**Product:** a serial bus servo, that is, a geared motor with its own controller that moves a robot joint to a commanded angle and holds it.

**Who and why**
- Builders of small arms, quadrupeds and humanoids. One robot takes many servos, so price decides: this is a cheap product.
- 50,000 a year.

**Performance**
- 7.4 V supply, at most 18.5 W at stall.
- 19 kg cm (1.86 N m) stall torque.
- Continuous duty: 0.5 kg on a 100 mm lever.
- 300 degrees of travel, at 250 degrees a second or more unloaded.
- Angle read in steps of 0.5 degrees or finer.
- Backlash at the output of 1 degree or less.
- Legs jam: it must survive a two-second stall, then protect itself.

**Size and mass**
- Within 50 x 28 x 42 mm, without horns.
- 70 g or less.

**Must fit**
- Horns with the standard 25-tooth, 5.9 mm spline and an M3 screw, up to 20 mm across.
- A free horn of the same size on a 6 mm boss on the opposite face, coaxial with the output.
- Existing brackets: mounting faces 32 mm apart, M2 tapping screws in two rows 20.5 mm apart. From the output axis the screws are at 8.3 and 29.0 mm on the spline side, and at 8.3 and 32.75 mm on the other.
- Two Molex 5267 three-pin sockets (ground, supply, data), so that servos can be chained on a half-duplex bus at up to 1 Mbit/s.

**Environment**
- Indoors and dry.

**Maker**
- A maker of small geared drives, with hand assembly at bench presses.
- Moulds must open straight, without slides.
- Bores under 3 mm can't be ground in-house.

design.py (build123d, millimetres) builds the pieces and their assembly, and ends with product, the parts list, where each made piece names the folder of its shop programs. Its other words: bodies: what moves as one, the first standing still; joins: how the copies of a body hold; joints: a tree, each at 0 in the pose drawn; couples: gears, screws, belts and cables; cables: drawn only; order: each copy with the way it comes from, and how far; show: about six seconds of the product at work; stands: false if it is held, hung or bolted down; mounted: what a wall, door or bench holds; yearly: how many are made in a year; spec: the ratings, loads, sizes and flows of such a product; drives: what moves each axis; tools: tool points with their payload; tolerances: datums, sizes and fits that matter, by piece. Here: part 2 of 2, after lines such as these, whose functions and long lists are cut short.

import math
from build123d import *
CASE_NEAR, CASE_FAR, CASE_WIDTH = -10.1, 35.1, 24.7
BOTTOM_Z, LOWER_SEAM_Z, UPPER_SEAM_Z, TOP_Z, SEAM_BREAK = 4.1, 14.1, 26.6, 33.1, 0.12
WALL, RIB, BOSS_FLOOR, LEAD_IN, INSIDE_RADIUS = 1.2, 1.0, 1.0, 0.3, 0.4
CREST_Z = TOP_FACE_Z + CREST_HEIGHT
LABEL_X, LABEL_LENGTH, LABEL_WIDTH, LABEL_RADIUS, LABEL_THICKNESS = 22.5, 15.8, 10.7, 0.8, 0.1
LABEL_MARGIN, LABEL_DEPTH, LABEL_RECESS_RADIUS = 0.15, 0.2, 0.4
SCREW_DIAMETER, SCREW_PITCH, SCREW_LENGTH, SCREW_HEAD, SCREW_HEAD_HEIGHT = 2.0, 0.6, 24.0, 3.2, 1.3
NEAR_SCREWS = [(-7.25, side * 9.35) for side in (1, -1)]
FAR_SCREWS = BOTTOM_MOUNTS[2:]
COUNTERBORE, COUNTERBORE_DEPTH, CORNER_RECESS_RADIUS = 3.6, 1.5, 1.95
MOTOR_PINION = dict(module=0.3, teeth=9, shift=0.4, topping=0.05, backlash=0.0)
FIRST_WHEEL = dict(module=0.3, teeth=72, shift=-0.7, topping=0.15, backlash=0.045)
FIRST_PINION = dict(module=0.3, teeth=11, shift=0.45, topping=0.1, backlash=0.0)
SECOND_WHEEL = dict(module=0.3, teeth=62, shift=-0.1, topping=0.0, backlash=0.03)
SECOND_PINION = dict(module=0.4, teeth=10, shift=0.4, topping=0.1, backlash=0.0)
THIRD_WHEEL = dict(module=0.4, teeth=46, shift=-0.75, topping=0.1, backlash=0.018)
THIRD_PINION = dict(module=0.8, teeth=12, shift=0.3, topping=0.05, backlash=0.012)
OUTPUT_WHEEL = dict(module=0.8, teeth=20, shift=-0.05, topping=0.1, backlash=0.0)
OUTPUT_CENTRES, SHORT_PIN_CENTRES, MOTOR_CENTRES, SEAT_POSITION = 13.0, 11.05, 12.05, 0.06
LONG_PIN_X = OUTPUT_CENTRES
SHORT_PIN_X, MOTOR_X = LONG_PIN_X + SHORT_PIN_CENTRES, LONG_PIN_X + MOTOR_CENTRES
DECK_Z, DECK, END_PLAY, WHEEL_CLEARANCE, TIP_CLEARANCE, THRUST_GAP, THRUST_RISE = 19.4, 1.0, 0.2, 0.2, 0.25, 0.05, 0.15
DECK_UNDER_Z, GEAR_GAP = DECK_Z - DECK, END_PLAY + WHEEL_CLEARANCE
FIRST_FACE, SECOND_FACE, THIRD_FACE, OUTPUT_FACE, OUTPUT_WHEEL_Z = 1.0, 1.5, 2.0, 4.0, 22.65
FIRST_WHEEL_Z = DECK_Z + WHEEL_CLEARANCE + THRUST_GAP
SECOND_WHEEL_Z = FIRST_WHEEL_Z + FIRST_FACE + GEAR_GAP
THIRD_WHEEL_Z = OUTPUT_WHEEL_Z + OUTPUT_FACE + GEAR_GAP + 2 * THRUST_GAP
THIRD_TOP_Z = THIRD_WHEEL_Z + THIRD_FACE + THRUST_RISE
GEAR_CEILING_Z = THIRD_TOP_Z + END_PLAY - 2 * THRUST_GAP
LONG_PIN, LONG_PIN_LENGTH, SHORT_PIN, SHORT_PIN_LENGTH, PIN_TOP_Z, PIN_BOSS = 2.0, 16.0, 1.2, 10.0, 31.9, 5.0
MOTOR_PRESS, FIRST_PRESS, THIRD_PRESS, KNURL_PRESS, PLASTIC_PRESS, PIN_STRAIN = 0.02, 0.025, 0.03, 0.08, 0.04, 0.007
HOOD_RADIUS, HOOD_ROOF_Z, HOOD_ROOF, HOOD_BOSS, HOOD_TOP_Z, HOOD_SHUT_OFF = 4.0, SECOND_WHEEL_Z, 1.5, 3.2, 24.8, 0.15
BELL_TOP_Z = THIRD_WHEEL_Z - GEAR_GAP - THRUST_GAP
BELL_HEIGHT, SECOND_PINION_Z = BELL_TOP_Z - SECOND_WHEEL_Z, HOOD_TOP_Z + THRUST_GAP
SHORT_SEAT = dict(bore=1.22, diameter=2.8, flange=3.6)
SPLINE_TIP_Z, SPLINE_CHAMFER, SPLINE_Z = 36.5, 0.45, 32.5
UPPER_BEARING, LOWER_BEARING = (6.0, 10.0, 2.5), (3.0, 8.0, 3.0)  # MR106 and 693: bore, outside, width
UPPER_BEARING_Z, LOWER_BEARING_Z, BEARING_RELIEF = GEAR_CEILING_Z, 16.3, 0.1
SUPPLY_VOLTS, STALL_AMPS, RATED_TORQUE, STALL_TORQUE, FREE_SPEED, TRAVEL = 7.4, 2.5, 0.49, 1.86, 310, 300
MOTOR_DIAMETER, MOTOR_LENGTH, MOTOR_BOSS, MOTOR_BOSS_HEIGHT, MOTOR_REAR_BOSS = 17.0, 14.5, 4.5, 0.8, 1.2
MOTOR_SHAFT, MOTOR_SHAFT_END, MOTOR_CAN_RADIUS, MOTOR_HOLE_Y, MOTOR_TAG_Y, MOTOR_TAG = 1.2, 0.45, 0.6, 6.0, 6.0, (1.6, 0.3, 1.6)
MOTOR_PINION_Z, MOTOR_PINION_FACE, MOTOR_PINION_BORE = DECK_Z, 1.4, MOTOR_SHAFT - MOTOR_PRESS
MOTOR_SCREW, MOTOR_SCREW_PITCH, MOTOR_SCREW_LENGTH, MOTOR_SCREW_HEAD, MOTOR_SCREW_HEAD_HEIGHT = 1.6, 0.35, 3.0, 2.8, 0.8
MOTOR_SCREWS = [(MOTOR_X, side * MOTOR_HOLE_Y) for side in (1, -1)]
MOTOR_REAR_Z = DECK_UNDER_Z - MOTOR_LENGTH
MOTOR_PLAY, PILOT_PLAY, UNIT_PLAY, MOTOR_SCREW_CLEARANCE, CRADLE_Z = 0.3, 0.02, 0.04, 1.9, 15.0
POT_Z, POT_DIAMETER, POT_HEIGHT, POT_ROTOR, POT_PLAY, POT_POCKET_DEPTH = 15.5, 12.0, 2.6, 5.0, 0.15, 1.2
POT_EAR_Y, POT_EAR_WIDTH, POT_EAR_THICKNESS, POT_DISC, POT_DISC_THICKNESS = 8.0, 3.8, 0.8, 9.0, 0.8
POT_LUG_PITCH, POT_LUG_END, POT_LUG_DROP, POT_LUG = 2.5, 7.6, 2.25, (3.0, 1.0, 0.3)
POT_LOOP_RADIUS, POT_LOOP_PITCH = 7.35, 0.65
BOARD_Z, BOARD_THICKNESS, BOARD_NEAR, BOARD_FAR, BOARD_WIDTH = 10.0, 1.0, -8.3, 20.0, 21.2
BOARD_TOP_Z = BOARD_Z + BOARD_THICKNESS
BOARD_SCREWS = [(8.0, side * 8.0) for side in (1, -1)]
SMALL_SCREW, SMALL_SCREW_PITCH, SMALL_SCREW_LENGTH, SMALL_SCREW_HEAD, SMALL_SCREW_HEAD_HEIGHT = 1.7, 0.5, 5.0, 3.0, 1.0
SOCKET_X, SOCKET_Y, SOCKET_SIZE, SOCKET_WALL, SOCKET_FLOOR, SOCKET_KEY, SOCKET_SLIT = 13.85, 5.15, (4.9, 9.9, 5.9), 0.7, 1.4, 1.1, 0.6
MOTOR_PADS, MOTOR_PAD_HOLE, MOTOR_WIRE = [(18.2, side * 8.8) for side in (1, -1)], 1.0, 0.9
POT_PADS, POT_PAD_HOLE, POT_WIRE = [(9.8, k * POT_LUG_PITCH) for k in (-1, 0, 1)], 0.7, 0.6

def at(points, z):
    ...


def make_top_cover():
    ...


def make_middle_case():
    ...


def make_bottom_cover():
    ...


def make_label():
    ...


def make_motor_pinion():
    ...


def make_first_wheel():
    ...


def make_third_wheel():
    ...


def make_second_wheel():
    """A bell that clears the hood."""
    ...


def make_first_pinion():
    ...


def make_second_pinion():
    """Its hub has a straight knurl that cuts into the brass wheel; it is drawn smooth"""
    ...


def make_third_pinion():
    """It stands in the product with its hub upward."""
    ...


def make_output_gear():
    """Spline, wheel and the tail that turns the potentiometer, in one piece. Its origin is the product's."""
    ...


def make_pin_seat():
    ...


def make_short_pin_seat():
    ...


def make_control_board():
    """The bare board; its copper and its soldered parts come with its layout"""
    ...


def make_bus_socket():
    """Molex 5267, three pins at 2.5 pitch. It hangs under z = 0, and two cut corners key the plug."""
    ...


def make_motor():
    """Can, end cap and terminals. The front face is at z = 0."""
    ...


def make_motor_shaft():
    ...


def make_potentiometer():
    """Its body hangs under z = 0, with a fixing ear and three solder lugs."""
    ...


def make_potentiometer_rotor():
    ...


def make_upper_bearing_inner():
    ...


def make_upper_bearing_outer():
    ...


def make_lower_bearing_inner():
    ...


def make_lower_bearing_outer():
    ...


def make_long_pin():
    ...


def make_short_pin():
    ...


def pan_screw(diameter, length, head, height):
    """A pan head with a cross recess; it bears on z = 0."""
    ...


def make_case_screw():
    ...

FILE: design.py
def make_motor_screw():
    return pan_screw(MOTOR_SCREW, MOTOR_SCREW_LENGTH, MOTOR_SCREW_HEAD, MOTOR_SCREW_HEAD_HEIGHT)


def make_small_screw():
    return pan_screw(SMALL_SCREW, SMALL_SCREW_LENGTH, SMALL_SCREW_HEAD, SMALL_SCREW_HEAD_HEIGHT)


def gap_to_near(gear):
    """The turn that brings a gap between two teeth to -x, where the mating tooth stands."""
    return 0, 0, 180 + 180 / gear["teeth"]


if __name__ == "__main__":
    case_screw, motor_screw, small_screw = make_case_screw(), make_motor_screw(), make_small_screw()
    bus_socket = make_bus_socket()
    head_down = (180, 0, 0)
    assembly = Compound(children=[
        Location() * make_middle_case(),  # Middle case-1
        Location() * make_top_cover(),  # Top cover-1
        Location() * make_bottom_cover(),  # Bottom cover-1
        Location((LABEL_X, 0, CREST_Z - LABEL_DEPTH)) * make_label(),  # Label-1
        *[Location(place, (0, 0, 20)) * case_screw for place in at(NEAR_SCREWS, TOP_Z - COUNTERBORE_DEPTH) + at(FAR_SCREWS, TOP_Z)],  # Case screw
        Location() * make_output_gear(),  # Output gear-1
        Location((0, 0, UPPER_BEARING_Z)) * make_upper_bearing_inner(),  # Upper bearing inner-1
        Location((0, 0, UPPER_BEARING_Z)) * make_upper_bearing_outer(),  # Upper bearing outer-1
        Location((0, 0, LOWER_BEARING_Z)) * make_lower_bearing_inner(),  # Lower bearing inner-1
        Location((0, 0, LOWER_BEARING_Z)) * make_lower_bearing_outer(),  # Lower bearing outer-1
        Location((LONG_PIN_X, 0, PIN_TOP_Z - LONG_PIN_LENGTH)) * make_long_pin(),  # Long pin-1
        Location((SHORT_PIN_X, 0, PIN_TOP_Z - SHORT_PIN_LENGTH)) * make_short_pin(),  # Short pin-1
        Location((LONG_PIN_X, 0, GEAR_CEILING_Z)) * make_pin_seat(),  # Pin seat-1
        Location((SHORT_PIN_X, 0, GEAR_CEILING_Z)) * make_short_pin_seat(),  # Short pin seat-1
        Location((LONG_PIN_X, 0, THIRD_TOP_Z), (180, 0, 180 / THIRD_PINION["teeth"])) * make_third_pinion(),  # Third pinion-1
        Location((LONG_PIN_X, 0, THIRD_WHEEL_Z)) * make_third_wheel(),  # Third wheel-1
        Location((SHORT_PIN_X, 0, SECOND_PINION_Z), gap_to_near(SECOND_PINION)) * make_second_pinion(),  # Second pinion-1
        Location((SHORT_PIN_X, 0, SECOND_WHEEL_Z), gap_to_near(SECOND_WHEEL)) * make_second_wheel(),  # Second wheel-1
        Location((LONG_PIN_X, 0, FIRST_WHEEL_Z)) * make_first_pinion(),  # First pinion-1
        Location((LONG_PIN_X, 0, FIRST_WHEEL_Z)) * make_first_wheel(),  # First wheel-1
        Location((MOTOR_X, 0, MOTOR_PINION_Z), gap_to_near(MOTOR_PINION)) * make_motor_pinion(),  # Motor pinion-1
        Location((MOTOR_X, 0, DECK_UNDER_Z)) * make_motor(),  # Motor-1
        Location((MOTOR_X, 0, DECK_UNDER_Z)) * make_motor_shaft(),  # Motor shaft-1
        *[Location(place) * motor_screw for place in at(MOTOR_SCREWS, DECK_Z)],  # Motor screw
        Location((0, 0, POT_Z)) * make_potentiometer(),  # Potentiometer-1
        Location((0, 0, POT_Z)) * make_potentiometer_rotor(),  # Potentiometer rotor-1
        Location((0, 0, BOARD_Z)) * make_control_board(),  # Control board-1
        *[Location((SOCKET_X, side * SOCKET_Y, BOARD_Z)) * bus_socket for side in (1, -1)],  # Bus socket
        *[Location(place, head_down) * small_screw for place in [(0, POT_EAR_Y, POT_Z - POT_EAR_THICKNESS), *at(BOARD_SCREWS, BOARD_Z)]],  # Small screw
    ])


def screw_thread(diameter, pitch, length):
    return [{"male": True, "d": diameter, "pitch": pitch, "from": [0, 0, 0], "to": [0, 0, -length]}]


def mesh(follows, drive, follower, driver, follower_gear, driver_gear):
    return {"follows": follows, "drive": drive, "ratio": -driver_gear["teeth"] / follower_gear["teeth"], "between": [follower, driver]}


def seats_from(long_pin_z, *seats):
    features = [{"at": [x, 0, z], "d": diameter, "position": SEAT_POSITION} for x, z, diameter in seats]
    return {"datums": [[LONG_PIN_X, (CASE_WIDTH - WALL) / 2, UPPER_SEAM_Z], [LONG_PIN_X, 0, long_pin_z]], "features": features}


def wire(diameter, colour, *points):
    return {"d": diameter, "finish": f"{colour} plastic", "through": [["case", list(place), list(way)] for place, way in points]}


def motor_wire(pad, colour):
    """Down from the board beside the motor, and under its end cap to a terminal."""
    x, y = pad
    side, tag_z = math.copysign(1, y), MOTOR_REAR_Z - 1.0
    return wire(MOTOR_WIRE, colour, ((x, y, BOARD_Z), (0, 0, -1)), ((x + 0.7, y - side * 0.8, BOTTOM_Z + WALL), (0.3, -side * 0.2, -1)),
                ((MOTOR_X - 3, side * (MOTOR_TAG_Y + 0.4), tag_z), (1, -side * 0.25, 0)), ((MOTOR_X - MOTOR_TAG[0] / 2, side * MOTOR_TAG_Y, tag_z), (1, 0, 0)))


def pot_wire(pad, colour):
    """From under a lug once round the potentiometer, over the lugs and down into the board: 45 mm or more, so that the board can lie beside the case."""
    x, y = pad
    radius = POT_LOOP_RADIUS + POT_LOOP_PITCH * y / POT_LUG_PITCH
    under, over = (POT_Z - POT_LUG_DROP + side * (POT_LUG[2] + POT_WIRE) / 2 for side in (-1, 1))

    def on_loop(angle, z):
        return (radius * math.cos(angle), radius * math.sin(angle), z), (math.sin(angle), -math.cos(angle), 0)

    loop = [on_loop(math.radians(angle), under) for angle in range(-45, -286, -30)]
    return wire(POT_WIRE, colour, on_loop(math.asin(y / radius), under), *loop, on_loop(math.radians(35), over + POT_WIRE / 3), ((x, y, BOARD_TOP_Z), (0, 0, -1)))


MOTOR_NAME = "brushed DC motor 17 x 14.5, iron core, 7.4 V, 17900 rpm, 9 mN m stall, 2.5 A, with suppression ring varistor"
POT_NAME = "servo potentiometer 12 mm, 5k linear, 330 degrees, endless, push-fit hollow D rotor"
CASE_PLASTIC = {"material": "PA6-GF30", "finish": "#1c1d1f plastic"}
BRASS = {"material": "brass C360", "finish": "brass"}
STEEL = {"material": "case-hardening steel 16MnCr5", "finish": "steel"}

product = {
    "name": "Serial bus servo, 7.4 V, 19 kg cm",
    "yearly": 50000,
    "pieces": {
        "Top cover": {"folder": "top_cover", **CASE_PLASTIC},
        "Middle case": {"folder": "middle_case", **CASE_PLASTIC},
        "Bottom cover": {"folder": "bottom_cover", **CASE_PLASTIC},
        "Label": {"folder": "label", "material": "PET", "finish": "#0c0c0c plastic"},
        "Output gear": {"folder": "output_gear", **BRASS},
        "Third pinion": {"folder": "third_pinion", **STEEL},
        "Third wheel": {"folder": "third_wheel", **STEEL},
        "Second pinion": {"folder": "second_pinion", **STEEL},
        "Second wheel": {"folder": "second_wheel", **BRASS},
        "First pinion": {"folder": "first_pinion", **STEEL},
        "First wheel": {"folder": "first_wheel", **BRASS},
        "Motor pinion": {"folder": "motor_pinion", **BRASS},
        "Pin seat": {"folder": "pin_seat", **BRASS},
        "Short pin seat": {"folder": "short_pin_seat", **BRASS},
        "Control board": {"folder": "control_board", "material": "FR4", "finish": "green plastic"},
        "Long pin": {"bought": "hardened dowel pin 2 m6 x 16, steel, ISO 8734", "material": "hardened steel, 60 HRC", "finish": "ground steel", "grams": 0.39},
        "Short pin": {"bought": "hardened dowel pin 1.2 h6 x 10, steel", "material": "hardened steel, 60 HRC", "finish": "ground steel", "grams": 0.09},
        "Upper bearing inner": {"bought": "ball bearing MR106, 6 x 10 x 2.5", "material": "steel", "finish": "steel", "grams": 0.2},
        "Upper bearing outer": {"bought": "ball bearing MR106, 6 x 10 x 2.5", "material": "steel", "finish": "steel", "grams": 0.4},
        "Lower bearing inner": {"bought": "ball bearing 693, 3 x 8 x 3", "material": "steel", "finish": "steel", "grams": 0.2},
        "Lower bearing outer": {"bought": "ball bearing 693, 3 x 8 x 3", "material": "steel", "finish": "steel", "grams": 0.4},
        "Motor": {"bought": MOTOR_NAME, "material": "steel", "finish": "zinc steel", "grams": 14.7,
                  "threads": [{"male": False, "d": MOTOR_SCREW, "pitch": MOTOR_SCREW_PITCH, "from": [0, y, 0], "to": [0, y, -MOTOR_SCREW_LENGTH]} for _, y in MOTOR_SCREWS]},
        "Motor shaft": {"bought": MOTOR_NAME, "material": "steel", "finish": "steel", "grams": 0.16},
        "Potentiometer": {"bought": POT_NAME, "material": "PBT", "finish": "#2b5d46 plastic", "grams": 0.7},
        "Potentiometer rotor": {"bought": POT_NAME, "material": "acetal", "finish": "white plastic", "grams": 0.1},
        "Bus socket": {"bought": "Molex 5267-03A socket, 3 pins, 2.5 mm pitch, 3 A", "material": "PA6", "finish": "#efe9d5 plastic", "grams": 0.3},
        "Case screw": {"bought": "pan-head tapping screw 2 x 24, cross recess, for plastics", "material": "steel", "finish": "blackened steel",
                       "threads": screw_thread(SCREW_DIAMETER, -SCREW_PITCH, SCREW_LENGTH)},
        "Small screw": {"bought": "pan-head tapping screw 1.7 x 5, cross recess, for plastics", "material": "steel", "finish": "zinc steel",
                        "threads": screw_thread(SMALL_SCREW, -SMALL_SCREW_PITCH, SMALL_SCREW_LENGTH)},
        "Motor screw": {"bought": "miniature pan-head screw M1.6 x 3, cross recess, with locking patch", "material": "steel", "finish": "zinc steel",
                        "threads": screw_thread(MOTOR_SCREW, MOTOR_SCREW_PITCH, MOTOR_SCREW_LENGTH)},
    },
    "bodies": {
        "case": ["Middle case-1"],
        "output": ["Output gear-1", "Upper bearing inner-1", "Lower bearing inner-1", "Potentiometer rotor-1"],
        "third gear": ["Third wheel-1", "Third pinion-1"],
        "second gear": ["Second wheel-1", "Second pinion-1"],
        "first gear": ["First wheel-1", "First pinion-1"],
        "rotor": ["Motor shaft-1", "Motor pinion-1"],
    },
    # Pins and bearings have only a light press in their moulded seats: shoulders and blind ends keep them in.
    # The second pinion's hub and the pin seats hold by their knurls, and the label by its own adhesive
    "joins": [
        ["Motor pinion-1", "Motor shaft-1", "press"],
        ["First pinion-1", "First wheel-1", "press"],
        ["Second pinion-1", "Second wheel-1", "press"],
        ["Third pinion-1", "Third wheel-1", "press"],
        ["Long pin-1", "Middle case-1", "press"],
        ["Short pin-1", "Middle case-1", "press"],
        ["Pin seat-1", "Top cover-1", "press"],
        ["Short pin seat-1", "Top cover-1", "press"],
        ["Output gear-1", "Potentiometer rotor-1", "press"],
        ["Upper bearing outer-1", "Top cover-1", "press"],
        ["Lower bearing outer-1", "Middle case-1", "press"],
        ["Bus socket-1", "Control board-1", "solder"],
        ["Bus socket-2", "Control board-1", "solder"],
        ["Label-1", "Top cover-1", "glue"],
    ],
    # The output has no hard stop: its range is what the controller allows. Teeth and pins run in grease, which isn't drawn
    "joints": [
        {"name": "output", "type": "hinge", "on": "case", "moves": "output", "at": [0, 0, OUTPUT_WHEEL_Z], "axis": [0, 0, 1], "range": [-TRAVEL / 2, TRAVEL / 2]},
        {"name": "third gear", "type": "hinge", "on": "case", "moves": "third gear", "at": [LONG_PIN_X, 0, THIRD_WHEEL_Z], "axis": [0, 0, 1]},
        {"name": "second gear", "type": "hinge", "on": "case", "moves": "second gear", "at": [SHORT_PIN_X, 0, BELL_TOP_Z], "axis": [0, 0, 1]},
        {"name": "first gear", "type": "hinge", "on": "case", "moves": "first gear", "at": [LONG_PIN_X, 0, SECOND_WHEEL_Z], "axis": [0, 0, 1]},
        {"name": "rotor", "type": "hinge", "on": "case", "moves": "rotor", "at": [MOTOR_X, 0, DECK_UNDER_Z], "axis": [0, 0, 1]},
    ],
    "couples": [
        mesh("third gear", "output", "Third pinion-1", "Output gear-1", THIRD_PINION, OUTPUT_WHEEL),
        mesh("second gear", "third gear", "Second pinion-1", "Third wheel-1", SECOND_PINION, THIRD_WHEEL),
        mesh("first gear", "second gear", "First pinion-1", "Second wheel-1", FIRST_PINION, SECOND_WHEEL),
        mesh("rotor", "first gear", "Motor pinion-1", "First wheel-1", MOTOR_PINION, FIRST_WHEEL),
    ],
    "drives": [{"joint": "output", "by": ["Motor-1", "Motor shaft-1"], "rated": RATED_TORQUE, "peak": STALL_TORQUE, "speed": FREE_SPEED, "brake": False}],
    # The rated 0.5 kg hangs on a 100 mm lever. Horn and lever aren't drawn, so it stands on the spline
    "tools": [{"on": "Output gear-1", "at": [0, 0, SPLINE_TIP_Z], "payload_kg": 0.5}],
    # Supply: 7.4 V, 2.5 A at stall, from the bus through either socket (1 ground, 2 supply, 3 data; 3 A a pin). The sockets lie in parallel.
    # Each supply point has a 3 A fuse, outside the servo.
    # Logic: 3.3 V, 15 mA, from the board's regulator.
    # Motor: the board's MOSFET bridge, through a red and a black wire. The bridge's shunt reports the current, which the controller holds to 2.49 A.
    # Potentiometer: 3.3 V and ground across its track, and its wiper to the controller's converter, through three wires.
    # A resistor on the board pulls an open wiper to 3.3 V; the controller cuts torque within 5 degrees of either end of the track.
    # Temperature and supply voltage are sensed on the board. There is no brake, fan or stop button: a stop cuts the bus supply.
    "cables": [*map(motor_wire, MOTOR_PADS, ("red", "black")), *map(pot_wire, POT_PADS, ("black", "yellow", "red"))],
    "order": [
        {"put": ["Middle case-1"]},
        {"put": ["Lower bearing outer-1", "Lower bearing inner-1"], "from": [0, 0, 1], "travel": 14},
        # An anvil reaches through the motor's pilot hole and backs the hood while the short pin is pressed in.
        {"put": ["Short pin-1"], "from": [0, 0, 1], "travel": 14},
        {"group": "first gear", "steps": [{"put": ["First wheel-1"]}, {"put": ["First pinion-1"], "from": [0, 0, 1], "travel": 4}]},
        {"put": ["@first gear"], "path": [[-2, 0, 0], [0, 0, 14]]},
        {"put": ["Long pin-1"], "from": [0, 0, 1], "travel": 14},
        {"group": "motor", "steps": [{"put": ["Motor-1", "Motor shaft-1"]}, {"put": ["Motor pinion-1"], "from": [0, 0, 1], "travel": 5}]},
        {"put": ["@motor"], "from": [0, 0, -1], "travel": 15},
        {"put": ["Motor screw-1", "Motor screw-2"], "from": [0, 0, 1], "travel": 14},
        {"group": "second gear", "steps": [{"put": ["Second wheel-1"]}, {"put": ["Second pinion-1"], "from": [0, 0, 1], "travel": 4}]},
        {"put": ["@second gear"], "from": [0, 0, 1], "travel": 14},
        {"put": ["Output gear-1"], "from": [0, 0, 1], "travel": 22},
        {"group": "third gear", "steps": [{"put": ["Third pinion-1"]}, {"put": ["Third wheel-1"], "from": [0, 0, 1], "travel": 5}]},
        {"put": ["@third gear"], "from": [0, 0, 1], "travel": 15},
        {"group": "top", "steps": [
            {"put": ["Top cover-1"]},
            {"put": ["Upper bearing outer-1", "Upper bearing inner-1"], "from": [0, 0, -1], "travel": 8},
            {"put": ["Pin seat-1", "Short pin seat-1"], "from": [0, 0, -1], "travel": 8},
        ]},
        {"put": ["@top"], "from": [0, 0, 1], "travel": 12},
        # The potentiometer, with its leads already on, is pushed onto the output's tail, which centres it before its screw is tightened.
        {"put": ["Potentiometer-1", "Potentiometer rotor-1"], "from": [0, 0, -1], "travel": 15},
        {"put": ["Small screw-1"], "from": [0, 0, -1], "travel": 18},
        {"group": "board", "steps": [{"put": ["Control board-1"]}, {"put": ["Bus socket-1", "Bus socket-2"], "from": [0, 0, -1], "travel": 6}]},
        # All five leads are soldered into the board while it lies beside the case. Once it is on its posts, the motor's two go to their open terminals.
        {"put": ["@board"], "from": [0, 0, -1], "travel": 14},
        {"put": ["Small screw-2", "Small screw-3"], "from": [0, 0, -1], "travel": 14},
        {"put": ["Bottom cover-1"], "from": [0, 0, -1], "travel": 14},
        {"put": ["Case screw-1", "Case screw-2", "Case screw-3", "Case screw-4"], "from": [0, 0, 1], "travel": 30},
        {"put": ["Label-1"], "from": [0, 0, 1], "travel": 5},
    ],
    "show": [{"move": {"output": angle}, "seconds": seconds} for angle, seconds in ((TRAVEL / 2, 1.5), (-TRAVEL / 2, 2.5), (45, 1.3), (0, 0.7))],
    # The seats that set the gears' centres are placed from the long pin's. They stay as moulded: their core pins are corrected after the first shots.
    "tolerances": {
        "Middle case": seats_from(LOWER_BEARING_Z + 1, (0, LOWER_BEARING_Z + 1, LOWER_BEARING[1] - PLASTIC_PRESS), (SHORT_PIN_X, HOOD_TOP_Z - 1, SHORT_PIN),
                                  (MOTOR_X, DECK_Z - DECK / 2, MOTOR_BOSS + PILOT_PLAY)),
        "Top cover": seats_from(PIN_TOP_Z - 1, (0, UPPER_BEARING_Z + 1, UPPER_BEARING[1] - PLASTIC_PRESS), (SHORT_PIN_X, PIN_TOP_Z - 1, SHORT_SEAT["diameter"] - PLASTIC_PRESS)),
    },
    "stands": False,
    "mounted": ["Top cover-1", "Bottom cover-1"],
    "spec": {"size": [CASE_FAR - CASE_NEAR, CASE_WIDTH, SPLINE_TIP_Z], "grams": 60, "volts": SUPPLY_VOLTS, "watts": SUPPLY_VOLTS * STALL_AMPS,
             "mates": [["Output gear-1", "M3"]], "loads": [{"joint": "output", "newton_metres": STALL_TORQUE}]},
}
